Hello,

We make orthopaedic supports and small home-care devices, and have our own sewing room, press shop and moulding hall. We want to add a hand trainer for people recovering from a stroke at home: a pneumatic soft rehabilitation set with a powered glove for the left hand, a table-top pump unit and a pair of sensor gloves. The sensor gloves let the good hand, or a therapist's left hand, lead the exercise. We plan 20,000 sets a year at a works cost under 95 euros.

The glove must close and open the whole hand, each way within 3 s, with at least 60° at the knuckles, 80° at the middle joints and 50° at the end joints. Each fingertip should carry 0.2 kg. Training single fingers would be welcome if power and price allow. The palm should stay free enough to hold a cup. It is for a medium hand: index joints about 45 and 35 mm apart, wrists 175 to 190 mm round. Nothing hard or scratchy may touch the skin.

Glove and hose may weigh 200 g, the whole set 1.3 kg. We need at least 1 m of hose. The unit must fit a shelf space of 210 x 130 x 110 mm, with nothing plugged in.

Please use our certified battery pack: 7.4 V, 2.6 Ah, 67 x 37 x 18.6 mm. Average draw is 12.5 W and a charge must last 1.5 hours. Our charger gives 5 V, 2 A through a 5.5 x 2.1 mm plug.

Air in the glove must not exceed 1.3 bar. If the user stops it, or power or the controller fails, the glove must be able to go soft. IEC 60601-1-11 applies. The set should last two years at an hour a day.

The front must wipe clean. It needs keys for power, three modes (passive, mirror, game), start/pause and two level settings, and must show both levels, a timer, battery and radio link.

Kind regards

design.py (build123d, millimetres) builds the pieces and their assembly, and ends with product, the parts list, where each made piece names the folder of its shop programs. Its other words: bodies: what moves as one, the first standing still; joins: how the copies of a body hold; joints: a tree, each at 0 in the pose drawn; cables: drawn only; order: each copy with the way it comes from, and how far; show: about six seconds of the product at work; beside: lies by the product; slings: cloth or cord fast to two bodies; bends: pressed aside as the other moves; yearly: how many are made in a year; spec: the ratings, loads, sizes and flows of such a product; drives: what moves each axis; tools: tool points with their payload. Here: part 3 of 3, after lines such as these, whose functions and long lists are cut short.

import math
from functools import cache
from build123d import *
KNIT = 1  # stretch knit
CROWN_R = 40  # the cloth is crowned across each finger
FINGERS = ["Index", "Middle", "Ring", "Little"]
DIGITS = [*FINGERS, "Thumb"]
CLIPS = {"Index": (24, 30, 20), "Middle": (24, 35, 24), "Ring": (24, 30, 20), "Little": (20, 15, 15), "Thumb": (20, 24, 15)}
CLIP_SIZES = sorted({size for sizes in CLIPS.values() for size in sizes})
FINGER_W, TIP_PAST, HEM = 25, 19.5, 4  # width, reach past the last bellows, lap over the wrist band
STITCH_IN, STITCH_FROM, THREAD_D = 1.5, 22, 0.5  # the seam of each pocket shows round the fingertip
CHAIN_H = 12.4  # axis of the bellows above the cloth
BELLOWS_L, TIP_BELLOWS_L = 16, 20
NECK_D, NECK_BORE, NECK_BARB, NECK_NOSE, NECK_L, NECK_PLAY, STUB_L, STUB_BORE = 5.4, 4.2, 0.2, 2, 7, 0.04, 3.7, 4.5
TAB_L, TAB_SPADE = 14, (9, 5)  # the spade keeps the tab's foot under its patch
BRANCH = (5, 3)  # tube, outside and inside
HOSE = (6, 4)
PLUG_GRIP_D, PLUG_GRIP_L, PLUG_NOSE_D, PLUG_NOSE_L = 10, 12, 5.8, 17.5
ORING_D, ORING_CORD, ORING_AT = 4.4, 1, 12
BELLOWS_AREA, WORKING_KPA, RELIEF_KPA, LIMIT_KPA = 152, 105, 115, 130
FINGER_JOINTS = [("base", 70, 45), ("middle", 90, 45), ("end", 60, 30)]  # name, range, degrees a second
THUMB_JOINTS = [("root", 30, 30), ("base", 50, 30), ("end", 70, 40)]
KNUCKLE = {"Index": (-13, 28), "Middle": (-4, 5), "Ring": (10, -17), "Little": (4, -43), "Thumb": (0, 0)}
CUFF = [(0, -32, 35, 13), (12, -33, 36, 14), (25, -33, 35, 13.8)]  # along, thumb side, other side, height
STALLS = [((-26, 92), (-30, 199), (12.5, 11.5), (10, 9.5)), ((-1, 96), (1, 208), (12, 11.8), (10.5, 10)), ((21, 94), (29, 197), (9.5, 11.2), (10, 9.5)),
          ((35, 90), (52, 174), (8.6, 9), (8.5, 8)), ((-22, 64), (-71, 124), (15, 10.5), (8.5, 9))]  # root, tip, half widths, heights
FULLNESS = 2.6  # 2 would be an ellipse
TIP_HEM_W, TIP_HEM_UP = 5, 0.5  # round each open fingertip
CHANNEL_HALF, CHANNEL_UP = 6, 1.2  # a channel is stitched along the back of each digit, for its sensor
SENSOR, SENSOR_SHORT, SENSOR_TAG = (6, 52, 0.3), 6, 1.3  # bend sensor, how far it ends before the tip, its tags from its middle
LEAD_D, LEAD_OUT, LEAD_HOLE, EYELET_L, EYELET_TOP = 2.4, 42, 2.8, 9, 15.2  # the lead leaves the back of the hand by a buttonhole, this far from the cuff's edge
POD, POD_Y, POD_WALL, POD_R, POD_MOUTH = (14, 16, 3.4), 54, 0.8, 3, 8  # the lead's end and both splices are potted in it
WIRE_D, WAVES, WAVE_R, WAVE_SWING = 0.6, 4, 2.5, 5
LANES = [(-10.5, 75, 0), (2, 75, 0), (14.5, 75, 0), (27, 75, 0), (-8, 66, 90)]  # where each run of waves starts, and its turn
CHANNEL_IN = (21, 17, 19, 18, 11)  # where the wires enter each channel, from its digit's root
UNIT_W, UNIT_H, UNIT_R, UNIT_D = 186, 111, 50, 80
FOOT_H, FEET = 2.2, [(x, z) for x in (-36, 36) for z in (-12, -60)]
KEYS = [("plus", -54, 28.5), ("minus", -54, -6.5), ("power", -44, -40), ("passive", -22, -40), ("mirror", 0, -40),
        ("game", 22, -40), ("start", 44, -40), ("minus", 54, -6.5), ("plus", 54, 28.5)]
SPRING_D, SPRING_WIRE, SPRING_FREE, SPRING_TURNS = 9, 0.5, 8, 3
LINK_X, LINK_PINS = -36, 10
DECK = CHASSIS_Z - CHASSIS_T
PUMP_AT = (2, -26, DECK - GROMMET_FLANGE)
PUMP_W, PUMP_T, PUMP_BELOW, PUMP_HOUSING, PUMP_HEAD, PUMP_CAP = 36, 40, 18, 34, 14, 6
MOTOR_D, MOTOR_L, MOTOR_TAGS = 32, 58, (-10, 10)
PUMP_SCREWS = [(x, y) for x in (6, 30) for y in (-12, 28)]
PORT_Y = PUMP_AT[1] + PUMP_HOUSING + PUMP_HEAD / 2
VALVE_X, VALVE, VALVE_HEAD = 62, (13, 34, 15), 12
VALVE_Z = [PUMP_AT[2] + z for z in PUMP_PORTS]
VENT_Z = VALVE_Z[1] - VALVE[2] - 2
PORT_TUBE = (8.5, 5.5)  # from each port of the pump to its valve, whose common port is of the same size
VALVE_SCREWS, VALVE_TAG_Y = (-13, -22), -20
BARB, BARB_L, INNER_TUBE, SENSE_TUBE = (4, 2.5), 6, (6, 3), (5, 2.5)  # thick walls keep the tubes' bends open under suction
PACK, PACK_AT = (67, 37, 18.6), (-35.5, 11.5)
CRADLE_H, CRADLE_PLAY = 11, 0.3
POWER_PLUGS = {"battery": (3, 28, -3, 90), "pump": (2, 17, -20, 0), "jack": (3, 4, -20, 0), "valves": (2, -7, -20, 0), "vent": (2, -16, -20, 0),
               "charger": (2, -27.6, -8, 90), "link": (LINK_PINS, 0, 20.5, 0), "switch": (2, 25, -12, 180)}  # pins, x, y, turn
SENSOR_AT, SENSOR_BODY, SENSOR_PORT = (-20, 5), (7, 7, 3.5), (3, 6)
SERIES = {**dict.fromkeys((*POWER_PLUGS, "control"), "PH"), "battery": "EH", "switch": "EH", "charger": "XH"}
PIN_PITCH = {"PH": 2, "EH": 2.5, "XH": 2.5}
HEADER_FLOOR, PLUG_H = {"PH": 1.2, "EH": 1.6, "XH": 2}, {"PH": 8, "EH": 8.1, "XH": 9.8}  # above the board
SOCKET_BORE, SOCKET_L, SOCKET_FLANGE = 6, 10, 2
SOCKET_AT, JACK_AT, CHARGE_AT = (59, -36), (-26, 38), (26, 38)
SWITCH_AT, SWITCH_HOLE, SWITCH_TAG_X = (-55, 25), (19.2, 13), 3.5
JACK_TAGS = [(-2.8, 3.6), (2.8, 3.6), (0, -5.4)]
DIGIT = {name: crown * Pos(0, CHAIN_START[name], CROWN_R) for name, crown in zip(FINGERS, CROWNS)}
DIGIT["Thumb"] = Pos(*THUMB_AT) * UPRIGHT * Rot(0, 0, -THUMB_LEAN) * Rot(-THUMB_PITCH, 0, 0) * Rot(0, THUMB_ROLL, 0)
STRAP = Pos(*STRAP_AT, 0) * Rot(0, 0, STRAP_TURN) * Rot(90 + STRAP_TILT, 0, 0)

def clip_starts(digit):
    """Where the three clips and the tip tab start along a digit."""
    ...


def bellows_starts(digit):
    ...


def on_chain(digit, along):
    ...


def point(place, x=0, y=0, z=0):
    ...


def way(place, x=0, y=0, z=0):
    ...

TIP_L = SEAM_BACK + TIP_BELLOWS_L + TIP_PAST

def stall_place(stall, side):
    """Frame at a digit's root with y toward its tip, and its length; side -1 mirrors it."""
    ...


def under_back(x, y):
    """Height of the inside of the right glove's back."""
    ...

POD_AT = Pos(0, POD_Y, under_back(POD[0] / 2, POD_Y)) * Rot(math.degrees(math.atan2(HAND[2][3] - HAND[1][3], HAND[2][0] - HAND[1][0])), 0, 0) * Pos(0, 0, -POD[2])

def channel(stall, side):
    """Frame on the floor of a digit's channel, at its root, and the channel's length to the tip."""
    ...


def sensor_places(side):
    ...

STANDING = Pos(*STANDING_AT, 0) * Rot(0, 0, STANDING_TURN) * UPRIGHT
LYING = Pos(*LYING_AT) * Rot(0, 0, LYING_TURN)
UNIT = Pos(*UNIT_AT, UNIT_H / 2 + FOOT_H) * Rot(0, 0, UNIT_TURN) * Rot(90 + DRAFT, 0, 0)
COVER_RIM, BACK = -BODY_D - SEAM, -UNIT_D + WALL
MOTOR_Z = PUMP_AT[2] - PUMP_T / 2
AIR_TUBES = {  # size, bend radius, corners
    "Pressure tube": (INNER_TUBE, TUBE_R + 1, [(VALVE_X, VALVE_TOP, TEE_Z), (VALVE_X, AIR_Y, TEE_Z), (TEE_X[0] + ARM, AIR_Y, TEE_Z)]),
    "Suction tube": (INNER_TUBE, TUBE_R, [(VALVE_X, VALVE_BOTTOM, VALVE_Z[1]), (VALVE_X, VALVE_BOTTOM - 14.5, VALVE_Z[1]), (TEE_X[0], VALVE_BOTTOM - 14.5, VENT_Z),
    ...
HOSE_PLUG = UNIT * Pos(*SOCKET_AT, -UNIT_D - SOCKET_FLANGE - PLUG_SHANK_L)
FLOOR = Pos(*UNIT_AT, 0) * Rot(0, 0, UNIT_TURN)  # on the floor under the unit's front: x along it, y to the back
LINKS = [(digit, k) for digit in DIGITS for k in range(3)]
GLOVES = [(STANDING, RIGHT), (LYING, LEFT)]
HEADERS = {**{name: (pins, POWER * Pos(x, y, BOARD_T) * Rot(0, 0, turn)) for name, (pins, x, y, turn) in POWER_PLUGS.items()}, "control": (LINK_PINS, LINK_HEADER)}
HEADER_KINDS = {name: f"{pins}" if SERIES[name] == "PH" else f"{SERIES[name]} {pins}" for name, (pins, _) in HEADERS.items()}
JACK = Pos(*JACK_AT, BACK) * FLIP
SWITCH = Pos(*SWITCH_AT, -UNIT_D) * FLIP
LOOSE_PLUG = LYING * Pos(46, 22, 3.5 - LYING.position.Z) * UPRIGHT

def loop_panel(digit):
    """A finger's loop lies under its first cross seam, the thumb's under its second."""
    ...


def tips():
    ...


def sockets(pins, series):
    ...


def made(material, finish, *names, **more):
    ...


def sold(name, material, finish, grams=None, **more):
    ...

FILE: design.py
def thread(male, d, pitch, start, end):
    return {"male": male, "d": d, "pitch": pitch, "from": list(start), "to": list(end)}


ORANGE, BLACK, CHARCOAL = "#f8581a fabric", "#151517 fabric", "#1e1f23 fabric"
GLOSS, WHITE = "#111113 plastic", "#f6f6f6 plastic"
LAYERS = ("back", "liner", "palm")
AIR_PUMP = "diaphragm air and vacuum pump, brushed motor 7.4 V 7 W with suppression capacitor, 11 L/min"
SILICONE = {name: sold(f"silicone tube {size[0]} x {size[1]}", "silicone", "#dcdcd4 rubber", tube=size[0]) for name, (size, *_) in AIR_TUBES.items()}
PIECES = {
    **made("ABS", WHITE, "Body", "Rear cover", "Light housing"),
    **made("ABS", "dark grey plastic", "Chassis", "Battery retainer"),
    **made("acrylic", "#282828 clear", "Panel"),
    **made("PET", "#050505 plastic", "Mask"),
    **made("PET", "white plastic", "Diffuser"),
    **made("FR4", "green", "Control board", "Power board"),
    **made("galvanised steel DX51D", "zinc steel", "Valve plate"),
    **made("rubber EPDM", "black rubber", "Motor sleeve"),
    **made("foam", "dark grey foam", "Battery pad"),
    "Touch spring": sold(f"touch key spring {SPRING_D} x {SPRING_WIRE}, {SPRING_FREE} free length, solder type", "stainless steel 304", "nickel", 0.2),
    "Pump housing": sold(AIR_PUMP, "acetal (POM)", "dark grey plastic", 85, threads=[thread(False, 3, 0.5, (x, y, 0), (x, y, -10)) for x, y in PUMP_SCREWS]),
    "Pump head": sold(AIR_PUMP, "acetal (POM)", "#e0b020 plastic", 35),
    "Pump motor": sold(AIR_PUMP, "steel", "zinc steel", 185),
    **{name: sold(f"miniature solenoid air valve {kind}, 7.4 V 1.5 W", "steel", "zinc steel", 22,
                  threads=[thread(False, 2, 0.4, (VALVE[0] / 2, y, 0), (VALVE[0] / 2 - 3.5, y, 0)) for y in VALVE_SCREWS])
       for name, kind in (("Solenoid valve", "3/2"), ("Vent valve", "2/2, normally open"))},
    "Grommet": sold("anti-vibration grommet for a 6 mm hole in a 2 mm panel, bore 4", "rubber EPDM", "black rubber", 0.25),
    "Spacer": sold("spacer sleeve 4 x 3.2 x 5", "brass", "brass", 0.2),
    "Power switch": {"bought": "SWITCH rocker"},
    "Silencer": sold(f"push-on air silencer {BARB[0]} mm, felt in a rubber cap", "silicone", "#dcdcd4 rubber", 0.4),
    "Relief valve": sold(f"miniature air relief valve {RELIEF_KPA / 100} bar, tolerance 0.05 bar, rise at 11 L/min up to 0.08 bar, barb {BARB[0]} mm", "acetal (POM)", "blue plastic", 1.2),
    "Tee": sold(f"barbed tee {BARB[0]} mm", "PP", "white plastic", 0.4),
    "Reducing tee": sold(f"barbed reducing tee {BARB[0]} x {BARB[0]} x {SENSOR_PORT[0]} mm", "PP", "white plastic", 0.4),
    **SILICONE,
    "Port tube": sold(f"silicone tube {PORT_TUBE[0]} x {PORT_TUBE[1]}", "silicone", "#dcdcd4 rubber", tube=PORT_TUBE[0]),
    "Battery": sold("lithium-ion battery 7.4 V 2.6 Ah, two 18650 cells with protection circuit and thermistor", "PVC", "#2a62c8 plastic", 98),
    "Pressure sensor": sold("pressure sensor XGZP6859D, -100 to 200 kPa", "PPS", "black plastic", 0.4),
    **{f"Header {HEADER_KINDS[name]}": sold(f"JST {SERIES[name]} header, {pins} pins", "PA6", "white plastic") for name, (pins, _) in HEADERS.items()},
    **{f"Plug {HEADER_KINDS[name]}": sold(f"JST {SERIES[name]} plug, {pins} pins", "PA6", "#e8e2cc plastic") for name, (pins, _) in HEADERS.items()},
    "Air socket": sold(f"quick-connect air socket, panel, M10 x 1, barb {BARB[0]} mm", "acetal (POM)", "grey plastic", threads=[thread(True, 10, 1, (0, 0, 0), (0, 0, SOCKET_L))]),
    "Air socket nut": sold("panel nut M10 x 1", "brass", "nickel", threads=[thread(False, 10, 1, (0, 0, 0), (0, 0, 2.5))]),
    "Charging socket": {"bought": "JACK 5.5x2.1"},
    "Charging socket nut": sold("panel nut M8 x 1", "brass", "nickel", threads=[thread(False, 8, 1, (0, 0, 0), (0, 0, 2))]),
    "Sensor jack": sold("audio jack socket 3.5 mm, stereo, panel", "PA6", "black plastic", 1.2, threads=[thread(True, 6, 0.5, (0, 0, 0), (0, 0, 4.5))]),
    "Sensor jack nut": sold("panel nut M6 x 0.5", "brass", "nickel", threads=[thread(False, 6, 0.5, (0, 0, 0), (0, 0, 1.8))]),
    "Board screw": {"bought": "TAPPING 2.2x6.5"},
    "Case screw": {"bought": "TAPPING 2.9x9.5"},
    "Pump screw": {"bought": "ISO7380 M3x12"},
    "Valve screw": {"bought": "ISO7045 M2x5"},
    "Washer": {"bought": "ISO7089 M3"},
    "Lock washer": sold("spring lock washer M3, DIN 127 B, 3.1 x 6.2 x 0.8", "steel", "zinc steel", 0.1),
    "Wave washer": {"bought": "DIN137 M2"},
    "Foot": {"bought": "FOOT 8x2.2"},

    # The cloth of the powered glove is neoprene faced with knit
    **made("fabric", BLACK, "Wrist band", "Band binding", "Band flap", "Band tongue", "Thumb root panel", "Hook patch", "Finger loop"),
    **made("fabric", CHARCOAL, *(f"Clip patch {size}" for size in CLIP_SIZES), "Tab patch"),
    **made("fabric", ORANGE, *(f"{f} {part} panel" for f in FINGERS for part in ("knuckle", "finger")), "Fingertip panel", "Fingertip pocket",
           "Seam tape", "Thumb panel", "Thumb tip", "Thumb strap", "Patch stay"),
    **made("PVC", GLOSS, "Bellows", "Tip bellows", flexible=True),
    **made("stainless spring steel 301", "polished steel", *(f"Clip {size}" for size in CLIP_SIZES), "Fingertip tab"),
    **made("TPU", GLOSS, *(f"Link tube {size}" for size in CLIP_SIZES), "Tip cap"),
    **made("acetal (POM)", GLOSS, "Nipple", "Hose plug"),
    **made("ABS", "#1b1b1d plastic", "Manifold", "Manifold lid", "Manifold cover"),
    **made("TPU", "black rubber", "Hose sleeve"),
    **{f"{d} tube": sold("polyurethane tube 5 x 3", "TPU", GLOSS, tube=BRANCH[0]) for d in DIGITS},
    "Hose": sold("polyurethane hose 6 x 4", "TPU", GLOSS, tube=HOSE[0]),
    "O-ring": {"bought": f"ORING {ORING_D}x{ORING_CORD}"},

    **made("fabric", CHARCOAL, *(f"{hand} sensor glove {layer}" for hand in ("Right", "Left") for layer in LAYERS)),
    **made("TPU", "black rubber", "Splice pod"),
    "Bend sensor": sold("resistive bend sensor 6 x 52, 10 to 30 kilohm", "PET", "#b08040 plastic", 0.2, flexible=True),
    "Lead plug": sold("audio jack plug 3.5 mm, stereo, moulded", "PVC", "grey plastic", 2),
}


def xyz(vector):
    return [round(v, 4) for v in vector]


def several(name, first, last=None):
    return [f"{name}-{n}" for n in (range(1, first + 1) if last is None else range(first, last + 1))]


def chain(digit):
    """The copies of one digit, from the wrist out: clips and tab, link tubes and cap, bellows, and the cloth under each bellows."""
    n = DIGITS.index(digit) + 1
    sizes = [f"{CLIPS[digit][k]}-{sum(CLIPS[d][j] == CLIPS[digit][k] for d, j in LINKS[:3 * n - 2 + k])}" for k in range(3)]
    panels = ["Thumb root panel-1", "Thumb panel-1", "Thumb tip-1", "Thumb tip-2"] if digit == "Thumb" else \
        [f"{digit} knuckle panel-1", f"{digit} finger panel-1", f"Fingertip panel-{n}", f"Fingertip pocket-{n}"]
    return ([*(f"Clip {s}" for s in sizes), f"Fingertip tab-{n}"], [*(f"Link tube {s}" for s in sizes), f"Tip cap-{n}"],
            [f"Bellows-{2 * n - 1}", f"Bellows-{2 * n}", f"Tip bellows-{n}"], panels)


def put(what, place, toward, travel):
    return {"put": [what] if isinstance(what, str) else list(what), "from": xyz(way(place, *toward)), "travel": travel}


def first(copy):
    return {"put": [copy]}


def threaded(*tubes):
    return [{"put": [tube], "in_place": "threaded"} for tube in tubes]


def group(name, *steps):
    return {"group": name, "steps": list(steps)}


X, Y, Z, NX, NY, NZ = (1, 0, 0), (0, 1, 0), (0, 0, 1), (-1, 0, 0), (0, -1, 0), (0, 0, -1)
ROOM = Location()

# ---------------------------------------------------------------- fingers
# One pump and one air line serve all fifteen bellows: they move together, each as far as its finger lets it
# The necks of the bellows are solvent-bonded into the link tubes and tip caps; a drop of glue keeps each tube and cap at its ear.
bodies, joints, drives, slings, joins, tools, backs, chain_steps = {"base": ["Body-1"]}, [], [], [], [], [], [], []
for n, digit in enumerate(DIGITS, 1):
    seats, links, folds, panels = chain(digit)
    covers, loop = [*(seat.replace("Clip", "Clip patch") for seat in seats[:3]), f"Tab patch-{n}"], f"Finger loop-{n}"
    taped = several("Seam tape", 2 * n - 1, 2 * n) if digit in FINGERS else []
    at, names = DIGIT[digit], ["base", *(f"{digit.lower()} {part}" for part in ("first link", "second link", "tip"))]
    bodies.update({names[k]: [seats[k], covers[k], links[k], *taped[k - 1:k], *more]
                   for k, more in ((1, [folds[1], panels[1]]), (2, [folds[2], panels[2]]), (3, [panels[3]]))})
    bodies[names[1 + loop_panel(digit)]].append(loop)
    joins += [*([a, b, "sew"] for a, b in zip(panels, panels[1:])), [loop, taped[0] if taped else panels[2], "sew"],
              *([tape, panel, "glue"] for k, tape in enumerate(taped) for panel in panels[k:k + 2]),
              *([seat, other, "glue"] for seat, *others in zip(seats, covers, links) for other in others),
              [f"Nipple-{n}", links[0], "press"], [f"{digit} tube-1", f"Nipple-{n}", "press"], [f"{digit} tube-1", "Manifold lid-1" if digit == "Thumb" else "Manifold-1", "press"]]
    for k, (joint, reach, speed) in enumerate(THUMB_JOINTS if digit == "Thumb" else FINGER_JOINTS):
        middle = bellows_starts(digit)[k] + (BELLOWS_L if k < 2 else TIP_BELLOWS_L + STUB_L - NECK_L) / 2
        tilt, turn = KNUCKLE[digit] if k == 0 else (0, 0)
        axis = way(at * Rot(0, tilt, 0) * Rot(0, 0, turn), -1)
        rated, peak = [round(BELLOWS_AREA * kpa * CHAIN_H * axis.dot(way(at, -1)) / 1e6, 3) for kpa in (WORKING_KPA, LIMIT_KPA)]
        joints.append({"name": f"{digit.lower()} {joint}", "type": "hinge", "on": names[k], "moves": names[k + 1], "at": xyz(point(at, 0, middle)),
                       "axis": xyz(axis), "range": [0, reach], "flexes": folds[k]})
        drives.append({"joint": joints[-1]["name"], "by": [folds[k], seats[k + 1]], "rated": rated, "peak": peak, "speed": speed})
        slings.append([panels[k], *names[k:k + 2]])
        joins += [[folds[k], links[k], "glue"], [folds[k], links[k + 1], "glue"], [covers[k], panels[k], "sew"], [covers[k + 1], panels[k], "sew"]]
    tools.append({"on": seats[3], "at": xyz(point(at, 0, clip_starts(digit)[3] + TAB_L, -10)), "payload_kg": 0.2})
    # Clips and tab are sewn in under their patches on the bare, open cloth, before pocket and loop close it; the chain is threaded through their eyes last.
    backs.append(group(f"{digit.lower()} back", first(panels[0]), *(put(panel, at, Z, 10) for panel in panels[1:3]), put(seats, at, Z, 10), put(covers, at, Z, 25),
                       *(put(copy, at, NZ, 25) for copy in (*taped, panels[3], loop))))
    chain_steps += [put(links[:3], at, Z, 20), put(f"Nipple-{n}", at, NY, 8), *threaded(*folds), put(links[3], at, Y, 10)]

# ---------------------------------------------------------------- joins
KNUCKLE_PANELS = [f"{f} knuckle panel-1" for f in FINGERS]
SENSOR_GLOVES = [(*(f"{hand} sensor glove {layer}-1" for layer in LAYERS), f"Splice pod-{k + 1}", several("Bend sensor", 5 * k + 1, 5 * k + 5))
                 for k, hand in enumerate(("Right", "Left"))]
SOCKETS = {name: f"{HEADER_KINDS[name]}-{sockets(pins, SERIES[name]).index(name) + 1}" for name, (pins, _) in HEADERS.items()}
POWER_SOCKETS = [SOCKETS[name] for name in POWER_PLUGS]
joins += [
    *[[a, b, "sew"] for a, b in zip(KNUCKLE_PANELS, KNUCKLE_PANELS[1:])],  # these seams run along the chains, and carry none of their pull
    # The flap is sewn to one end of the band and hooks to the other; the strap's patch hooks to the band as well
    *[["Wrist band-1", copy, "sew"] for copy in (*KNUCKLE_PANELS, "Thumb root panel-1", "Band binding-1", "Band flap-1", "Band tongue-1", "Thumb strap-1")],
    ["Thumb strap-1", "Hook patch-1", "sew"], ["Thumb strap-1", "Patch stay-1", "sew"],
    ["Manifold-1", "Manifold lid-1", "weld"], ["Manifold-1", "Wrist band-1", "glue"], ["Manifold cover-1", "Manifold-1", "glue"], ["Manifold cover-1", "Wrist band-1", "glue"],
    ["Hose-1", "Manifold lid-1", "press"], ["Hose-1", "Hose plug-1", "press"], ["Hose sleeve-1", "Hose-1", "glue"],
    ["Hose plug-1", "Air socket-1", "snap"],
    *[[back, copy, "sew"] for back, *others, _ in SENSOR_GLOVES for copy in others],
    # A bend sensor is tacked to the liner at its tags; the rest of it slides in its channel
    *[[liner, sensor, "sew"] for _, liner, _, _, sensors in SENSOR_GLOVES for sensor in sensors],
    ["Lead plug-1", "Sensor jack-1", "press"],  # held by the jack's contact springs
    ["Diffuser-1", "Body-1", "glue"], ["Mask-1", "Diffuser-1", "glue"], ["Panel-1", "Mask-1", "glue"],
    *[[foot, "Body-1", "glue"] for foot in several("Foot", len(FEET))],
    *[[spring, "Control board-1", "solder"] for spring in several("Touch spring", len(KEYS))],
    *[[f"Header {s}", "Control board-1" if name == "control" else "Power board-1", "solder"] for name, s in SOCKETS.items()],
    *[[f"Plug {s}", f"Header {s}", "press"] for s in SOCKETS.values()],  # held by their own friction locks
    ["Pressure sensor-1", "Power board-1", "solder"], ["Battery pad-1", "Battery retainer-1", "glue"], ["Motor sleeve-1", "Pump motor-1", "press"],
    ["Power switch-1", "Rear cover-1", "snap"],
    *[[f"Silencer-{n}", f"Solenoid valve-{n}", "press"] for n in (1, 2)],
    *[[tube, end, "press"] for tube, *ends in (
        ("Port tube-1", "Pump head-1", "Solenoid valve-1"), ("Port tube-2", "Pump head-1", "Solenoid valve-2"), ("Pressure tube-1", "Solenoid valve-1", "Tee-1"),
        ("Suction tube-1", "Solenoid valve-2", "Tee-3"), ("Return tube-1", "Tee-3", "Tee-1"), ("Tee tube-3", "Tee-3", "Vent valve-1"),
        ("Tee tube-1", "Tee-1", "Tee-2"), ("Tee tube-2", "Tee-2", "Reducing tee-1"), ("Relief tube-1", "Tee-2", "Relief valve-1"),
        ("Socket tube-1", "Reducing tee-1", "Air socket-1"), ("Sensor tube-1", "Reducing tee-1", "Pressure sensor-1")) for end in ends]]

# ---------------------------------------------------------------- order of assembly
# A threaded tube is bent by hand and pushed on at both ends. The socket tube and the wires of sockets and switch have slack,
# and are put on before the rear cover is shut
order = [
    group("display", first("Control board-1"), put(several("Touch spring", len(KEYS)), UNIT, Z, 10), put(f"Header {SOCKETS['control']}", UNIT, NZ, 10),
          put(f"Plug {SOCKETS['control']}", UNIT, Y, 15), put("Light housing-1", UNIT, Z, 15), put(several("Board screw", 3), UNIT, NZ, 15)),
    group("valves", first("Valve plate-1"), put([*several("Solenoid valve", 2), "Vent valve-1"], UNIT, NX, 20), put(several("Wave washer", 6), UNIT, X, 10),
          put(several("Valve screw", 6), UNIT, X, 10), put("Silencer-1", UNIT, NY, 12), put("Silencer-2", UNIT, Y, 12), put("Tee tube-3", UNIT, NX, 15), put("Tee-3", UNIT, NX, 15)),
    group("pump", {"put": ["Pump housing-1", "Pump head-1", "Pump motor-1"]}, put("Motor sleeve-1", UNIT, NX, 50), put(several("Port tube", 2), UNIT, X, 20), put("@valves", UNIT, X, 15)),
    group("retainer", first("Battery retainer-1"), put("Battery pad-1", UNIT, Z, 10)),
    group("power board", first("Power board-1"), put(["Pressure sensor-1", *(f"Header {s}" for s in POWER_SOCKETS)], UNIT, NZ, 10)),
    group("air line", first("Tee-1"), *(put(copy, UNIT, NX, 15) for copy in ("Tee tube-1", "Tee-2", "Tee tube-2", "Reducing tee-1")),
          put("Relief tube-1", UNIT, NZ, 15), put("Relief valve-1", UNIT, NZ, 15)),
    group("chassis", first("Chassis-1"), put(several("Grommet", 4), UNIT, NZ, 10), put(several("Spacer", 4), UNIT, Z, 10), put("@pump", UNIT, NZ, 40),
          put(several("Washer", 4), UNIT, Z, 10), put(several("Lock washer", 4), UNIT, Z, 10), put(several("Pump screw", 4), UNIT, Z, 15),
          put(several("Board screw", 11, 12), UNIT, NZ, 60), put("Battery-1", UNIT, NZ, 40), put("@retainer", UNIT, NZ, 25),
          put(several("Case screw", 3), UNIT, NZ, 25), put("@power board", UNIT, NZ, 20), put(several("Board screw", 8, 10), UNIT, NZ, 20),
          put([f"Plug {s}" for s in POWER_SOCKETS], UNIT, NZ, 15), put("@air line", UNIT, NZ, 45),
          *threaded("Pressure tube-1", "Suction tube-1", "Return tube-1", "Sensor tube-1")),
    group("rear cover", first("Rear cover-1"), put(["Air socket-1", "Charging socket-1", "Power switch-1"], UNIT, NZ, 20),
          put(["Air socket nut-1", "Charging socket nut-1", "Sensor jack-1"], UNIT, Z, 25), put("Sensor jack nut-1", UNIT, NZ, 10)),
    first("Body-1"), put("@display", UNIT, NZ, 80), put(several("Board screw", 4, 7), UNIT, NZ, 80),
    *(put(copy, UNIT, Z, 15) for copy in ("Diffuser-1", "Mask-1", "Panel-1")),
    put("@chassis", UNIT, NZ, 70), put(several("Case screw", 4, 7), UNIT, NZ, 70), *threaded("Socket tube-1"),
    put("@rear cover", UNIT, NZ, 40), put(several("Case screw", 8, 11), UNIT, NZ, 40), put(several("Foot", len(FEET)), UNIT, NY, 10),
    *backs,
    group("strap", first("Thumb strap-1"), put("Hook patch-1", STRAP, NZ, 10), put("Patch stay-1", STRAP, Z, 10)),
    # The four finger tubes and the hose are pushed onto the bare manifold, in plain sight; then sleeve and cover are slid up the hose, and the plug is fitted last.
    group("manifold", first("Manifold-1"), put("Manifold lid-1", ROOM, NZ, 10), *threaded(*(f"{f} tube-1" for f in FINGERS), "Hose-1"),
          {"put": ["Hose sleeve-1"], "along": "Hose-1"}, {"put": ["Manifold cover-1"], "along": "Hose-1"}, put("Hose plug-1", UNIT, Z, 15), put("O-ring-1", UNIT, Z, 10)),
    group("glove", first("Wrist band-1"), put("Band binding-1", ROOM, NZ, 10), put("Band flap-1", ROOM, NZ, 50), put("Band tongue-1", ROOM, NZ, 50),
          put("@strap", ROOM, Z, 110), *(put(f"@{d.lower()} back", DIGIT[d], Z, 40) for d in DIGITS), *chain_steps,
          put("@manifold", ROOM, NZ, 90), *threaded("Thumb tube-1")),
    put("@glove", UNIT, NZ, 20), put("Lead plug-1", UNIT, NZ, 20)]
for (back, liner, palm, pod, sensors), (at, _), name in zip(SENSOR_GLOVES, GLOVES, ("right sensor glove", "left sensor glove")):
    order += [group(name, first(back), put([pod, *sensors], at, NZ, 20), put(liner, at, NZ, 20), put(palm, at, NZ, 20)), put(f"@{name}", ROOM, Z, 30)]
order.append(put("Lead plug-2", ROOM, Z, 20))


# ---------------------------------------------------------------- cables
def cable(d, colour, place, leaves, points, arrives):
    """Through points in the frame place; between its ends it heads from the point before to the point after."""
    points = [Vector(p) for p in points]
    heads = [Vector(leaves), *((b - here).normalized() + (here - a).normalized() for a, here, b in zip(points, points[1:], points[2:])), Vector(arrives)]
    return {"d": d, "finish": f"{colour} rubber", "through": [["base", xyz(point(place, *p)), xyz(way(place, *h.normalized()))] for p, h in zip(points, heads)]}


def pin(socket, k, rise=0):
    """Where wire k leaves a plug, in the unit's frame."""
    pins, place = HEADERS[socket]
    return point(place, (k - (pins - 1) / 2) * PIN_PITCH[SERIES[socket]], 0, PLUG_H[SERIES[socket]] + rise)

def wires():
    found, motor_end, behind_pump = [], PUMP_AT[0] - MOTOR_L - 2.5, PUMP_AT[2] - PUMP_T - 2
    slack = BACK + 2  # the wires to the sockets and the switch make a loop here, so that the rear cover can be laid open
    for k, colour in enumerate(("red", "black")):
        y = PUMP_AT[1] + MOTOR_TAGS[1 - k]
        found.append(cable(1.4, colour, UNIT, NZ, [pin("pump", k), (-56 + 1.5 * k, -9 - 4 * k, -66), (motor_end, y, -58), (motor_end, y, MOTOR_Z - 1)], Z))
        outlet, inlet, vent = [Vector(VALVE_X - VALVE[0] / 2 - 2.5, PORT_Y + VALVE_TAG_Y, z + 6 * k - 3) for z in (*VALVE_Z, VENT_Z)]
        for n, (socket, tag) in enumerate((("valves", inlet), ("vent", vent))):
            y = tag.Y - 1.4 * (2 * n + k) + 2
            found.append(cable(1.1, colour, UNIT, NZ, [pin(socket, k), pin(socket, k, 5.5) + (6, y - tag.Y - 2, 0), (4, y, behind_pump), (18, y, behind_pump), (34, y, slack + 2),
                                                       (43, y, slack + 2), (tag.X - 6, tag.Y, min(tag.Z - 3, -62) if n == 0 else tag.Z - 1), tag], X))
        found.append(cable(1.1, colour, UNIT, Y, [inlet, (inlet + outlet) / 2 + (-1.5 * k, 7, 0), outlet], NY))  # the two valves are wired in parallel
        tag = Vector(CHARGE_AT[0] + 3 * k - 1.5, CHARGE_AT[1] - 1.5, 13 - UNIT_D)
        found.append(cable(1.2, colour, UNIT, NZ, [pin("charger", k), pin("charger", k, 10) + (1, -6, 0), (-2, -22 + 1.5 * k, slack), (26 - 1.5 * k, -18, slack),
                                                   (tag.X, 4, slack + 3), (tag.X, 20, behind_pump), tag + (0, -5, 3.2), tag], NZ))
        tag = point(SWITCH, SWITCH_TAG_X * (2 * k - 1), -1, -15)
        found.append(cable(1.4, "red", UNIT, NZ, [pin("switch", k), pin("switch", k, 9) + (2, -5, 0), (-56 + 4 * k, -22, slack + 1.5 * k), (-44 + 2 * k, -14, slack + 1.5 * k),
                                                  (tag.X, 8, slack + 7), tag], Y))
    for k, colour in enumerate(("red", "white", "black")):
        start = Vector(PACK_AT[0] - PACK[0] / 2, PACK_AT[1] + 1.6 * (1 - k), DECK - CRADLE_H - 2.5)
        found.append(cable(1.4, colour, UNIT, NX, [start, start + (-5, 0, -5), (start.X - 5, start.Y, pin("battery", k).Z), pin("battery", k, 5) - (5, 0.8, 0), pin("battery", k)], Z))
        tag = point(JACK, *JACK_TAGS[k], -12.5)
        found.append(cable(1, colour, UNIT, NZ, [pin("jack", k), pin("jack", k, 9) + (2, -5, 0), (-26, -26 + 1.2 * k, slack + 3), (-18 - 1.2 * k, -10, slack + 3),
                                                 (-26 - 1.2 * k, 12, slack + 4), tag + (0, -8, -1), tag], Y))
    for k in range(LINK_PINS):
        start, end = pin("control", k), pin("link", LINK_PINS - 1 - k)
        found.append(cable(0.9, "grey", UNIT, Y, [start, start + (0, 5, -5), (start.X, start.Y + 5, end.Z + 5), (end.X, end.Y + 4, end.Z - 3.4), end], Z))
    return found


def turns(place, count, first, last):
    """Points on a coil about z that runs from (radius, height) first to last."""
    steps = 4 * count
    sizes = [[a + (b - a) * k / steps for a, b in zip(first, last)] for k in range(steps + 1)]
    return [point(place * Rot(0, 0, 90 * k), r, 0, z) for k, (r, z) in enumerate(sizes)]


def leads():
    """Each is about a metre long, and is sewn down from its hole toward the cuff; the slack lies behind the unit, or is stowed in the idle glove."""
    low, back, floor = LEAD_D / 2, CUFF[1][3] + LEAD_D / 2, -LYING.position.Z
    plug = point(UNIT * JACK, z=24.5)
    out = [point(POD_AT, 0, 0, POD_WALL + low), (0, LEAD_OUT, EYELET_TOP - KNIT), (0, LEAD_OUT - EYELET_L, EYELET_TOP + low), (0, 20, back), (0, 12, back)]
    standing = [*(point(STANDING, *p) for p in (*out, (0, low + 2.5, back + 4), (0, low, back + 14))),
                (80, -30, low), (52, -55, low), (18, -61, low), (-6, -70, low), (-26, -92, low), point(FLOOR, 80, 16, low), point(FLOOR, 70, 40, low),
                point(FLOOR, 64, 76, low), point(FLOOR, 35, 88, low),
                *turns(FLOOR * Pos(-10, 101), 4, (18, low), (18, low + 4 * LEAD_D)), point(FLOOR, JACK_AT[0] + 14, 134, 45), point(FLOOR, JACK_AT[0], 122, plug.Z - 8), plug]
    lying = [*(point(LYING, *p) for p in (*out, (0, -2, back - 1), (4, -9, 7), (9, 0, 2), (12, 40, 3))), *turns(LYING * Pos(-2, 88), 6, (14, 5), (25, -3)),
             *(point(LYING, *p) for p in ((-28, 86, 1), (-14, 50, -3), (-4, 14, -4), (8, -6, floor + 4), (26, -15, floor + low), (42, -11, floor + 2.5))),
             point(LOOSE_PLUG, z=20)]
    return [cable(LEAD_D, "#6d6e72", ROOM, way(STANDING, y=-1), standing, way(UNIT, z=1)), cable(LEAD_D, "#6d6e72", ROOM, way(LYING, y=-1), lying, way(LYING, y=1))]


def waves(lane):
    """Points on a run of waves: half turns, with straights between them."""
    place, reach = Pos(*lane[:2]) * Rot(0, 0, lane[2]), WAVE_SWING - WAVE_R
    turn = [(reach, 0), (WAVE_SWING, WAVE_R), (reach, 2 * WAVE_R)]
    return [point(place, x * (-1) ** k, y + 2 * WAVE_R * k) for k in range(WAVES) for x, y in turn]


def sensor_wires():
    """The five sensors of a glove lie in parallel between the lead's two cores, so that a broken wire costs one digit and no more."""
    found = []
    for at, side in GLOVES:
        for core in (-1, 1):
            splice = point(POD_AT, core * POD_MOUTH / 4, POD[1] / 4, 2.5 * POD_WALL)
            found.append(cable(WIRE_D, "#1e1f23", at, Y, [point(POD_AT, core * WIRE_D, 0, POD_WALL + LEAD_D / 2), splice], Y))
            for stall, lane, enters, sensor in zip(STALLS, LANES, CHANNEL_IN, sensor_places(side)):
                run = [(side * p.X, p.Y, under_back(p.X, p.Y) - (2.5 + core / 2) * WIRE_D) for p in waves(lane)]
                mouth, floor = point(POD_AT, core * POD_MOUTH / 4, POD[1] / 2 + 1, 3 * POD_WALL), channel(stall, side)[0]
                found.append(cable(WIRE_D, "#1e1f23", at, Y, [splice, mouth, *run, point(floor, core * WIRE_D, enters, WIRE_D),
                                                              point(sensor, core * SENSOR_TAG, -SENSOR[1] / 2, SENSOR[2])], way(sensor, y=1)))
    return found


def stitches():
    """The thread round each fingertip, and along both sides of each sensor's channel, half sunk in the cloth."""
    r, straight, found = FINGER_W / 2 - STITCH_IN, TIP_L - FINGER_W / 2, []
    for finger, place in zip(FINGERS, tips()):
        plan = [(r, STITCH_FROM, 0), *((r * math.cos(math.radians(a)), straight + r * math.sin(math.radians(a)), a) for a in range(0, 181, 30)), (-r, STITCH_FROM, 180)]
        found.append({"d": THREAD_D, "finish": "#c8400e fabric", "through": [
            [f"{finger.lower()} tip", xyz(point(place, x, y, math.sqrt(CROWN_R ** 2 - x ** 2) - CROWN_R)), xyz(way(place * Rot(0, 0, turn), y=1))] for x, y, turn in plan]})
    for at, side in GLOVES:
        for stall, enters in zip(STALLS, CHANNEL_IN):
            place, length = stall_place(stall, side)
            for x in (1 - CHANNEL_HALF, CHANNEL_HALF - 1):
                ends = [(y, *(a + (b - a) * y / length for a, b in stall[2:])) for y in (2 * enters, length - TIP_HEM_W)]
                line = [Vector(x, y, high * (1 - abs(x / half) ** FULLNESS) ** (1 / FULLNESS)) for y, half, high in ends]
                found.append({**cable(THREAD_D, "", at * place, line[1] - line[0], line, line[1] - line[0]), "finish": "#34353a fabric"})
    return found


GRIP = {"Index": (24, 60, 38), "Middle": (28, 58, 36), "Ring": (30, 55, 35), "Little": (30, 50, 32), "Thumb": (8, 18, 36)}
CLOSED = {joint["name"]: angle for joint, angle in zip(joints, (a for d in DIGITS for a in GRIP[d]))}
OPEN = dict.fromkeys(CLOSED, 0)

product = {
    "name": "Soft robotic hand rehabilitation glove with air pump unit and sensor gloves",
    "yearly": 20000,
    "pieces": PIECES, "bodies": bodies, "joins": joins, "joints": joints, "drives": drives, "slings": slings, "tools": tools, "order": order,
    "bends": [[chain(f)[3][3], chain(f)[0][2]] for f in FINGERS],
    "beside": [copy for *others, sensors in SENSOR_GLOVES for copy in (*others, *sensors)] + ["Lead plug-2"],
    # Supply: charger 5 V 2 A -> charging socket -> 3 A fuse, series diode, 15 V clamp -> BQ25886 -> battery 7.4 V 2.6 Ah -> 3 A fuse
    # -> rocker switch (two wires) -> VBAT (7.4 V, 1.8 A) -> AP63205 -> 5 V, 0.6 A at its peak. The pack charges with the switch off as well.
    # 5 V feeds the lamp driver (25 mA a lamp while it is lit) and a 3.3 V regulator on each board: controller 0.35 A, sensors 10 mA.
    # Pump motor (0.95 A), the two 3/2 valves in parallel (0.4 A) and the vent valve (0.2 A): a MOSFET and flywheel diode each on the power board,
    # two wires from its plug.
    # Pressure sensor: on the power board, I2C. Bend sensors: in parallel (2 to 6 kilohm), by the lead, jack and three wires to an ADC pin.
    # Lamps and touch keys: on the control board, which a ten-wire link joins to the power board.
    # The vent valve is held shut while the glove works. Closing: both 3/2 valves on, so the pump draws room air and feeds the glove.
    # Opening: both off, so it empties the glove into the room. The relief valve opens at 1.15 bar, and keeps the glove under 1.3 bar.
    # The pump rests from the end of each stroke to the start of the next.
    # Stop: the start or power key, or the controller's watchdog, drops all three gates; the rocker switch cuts pump and valves whatever the
    # controller does. With no current the vent valve stands open, and lets pressure and suction out of the glove.
    "cables": wires() + leads() + sensor_wires() + stitches(),
    "show": [{"light": True, "seconds": 0.4}, {"move": CLOSED, "seconds": 1.8}, {"move": OPEN, "seconds": 1.8}, {"move": CLOSED, "seconds": 1.8}, {"move": OPEN, "seconds": 1.8}],
    "spec": {"grams": 1100,  # an estimate: unit 850, powered glove with hose 170, sensor gloves 40 each
             "volts": 7.4, "watts": 12.5, "run_hours": 1.5,
             "flows": [{"of": "air", "bar": 1.3, "in": xyz(point(HOSE_PLUG, z=PLUG_NOSE_L - 1)), "bore": 1.5,
                        "out": xyz(point(on_chain(d, bellows_starts(d)[2] + TIP_BELLOWS_L / 2)))} for d in DIGITS]},
}
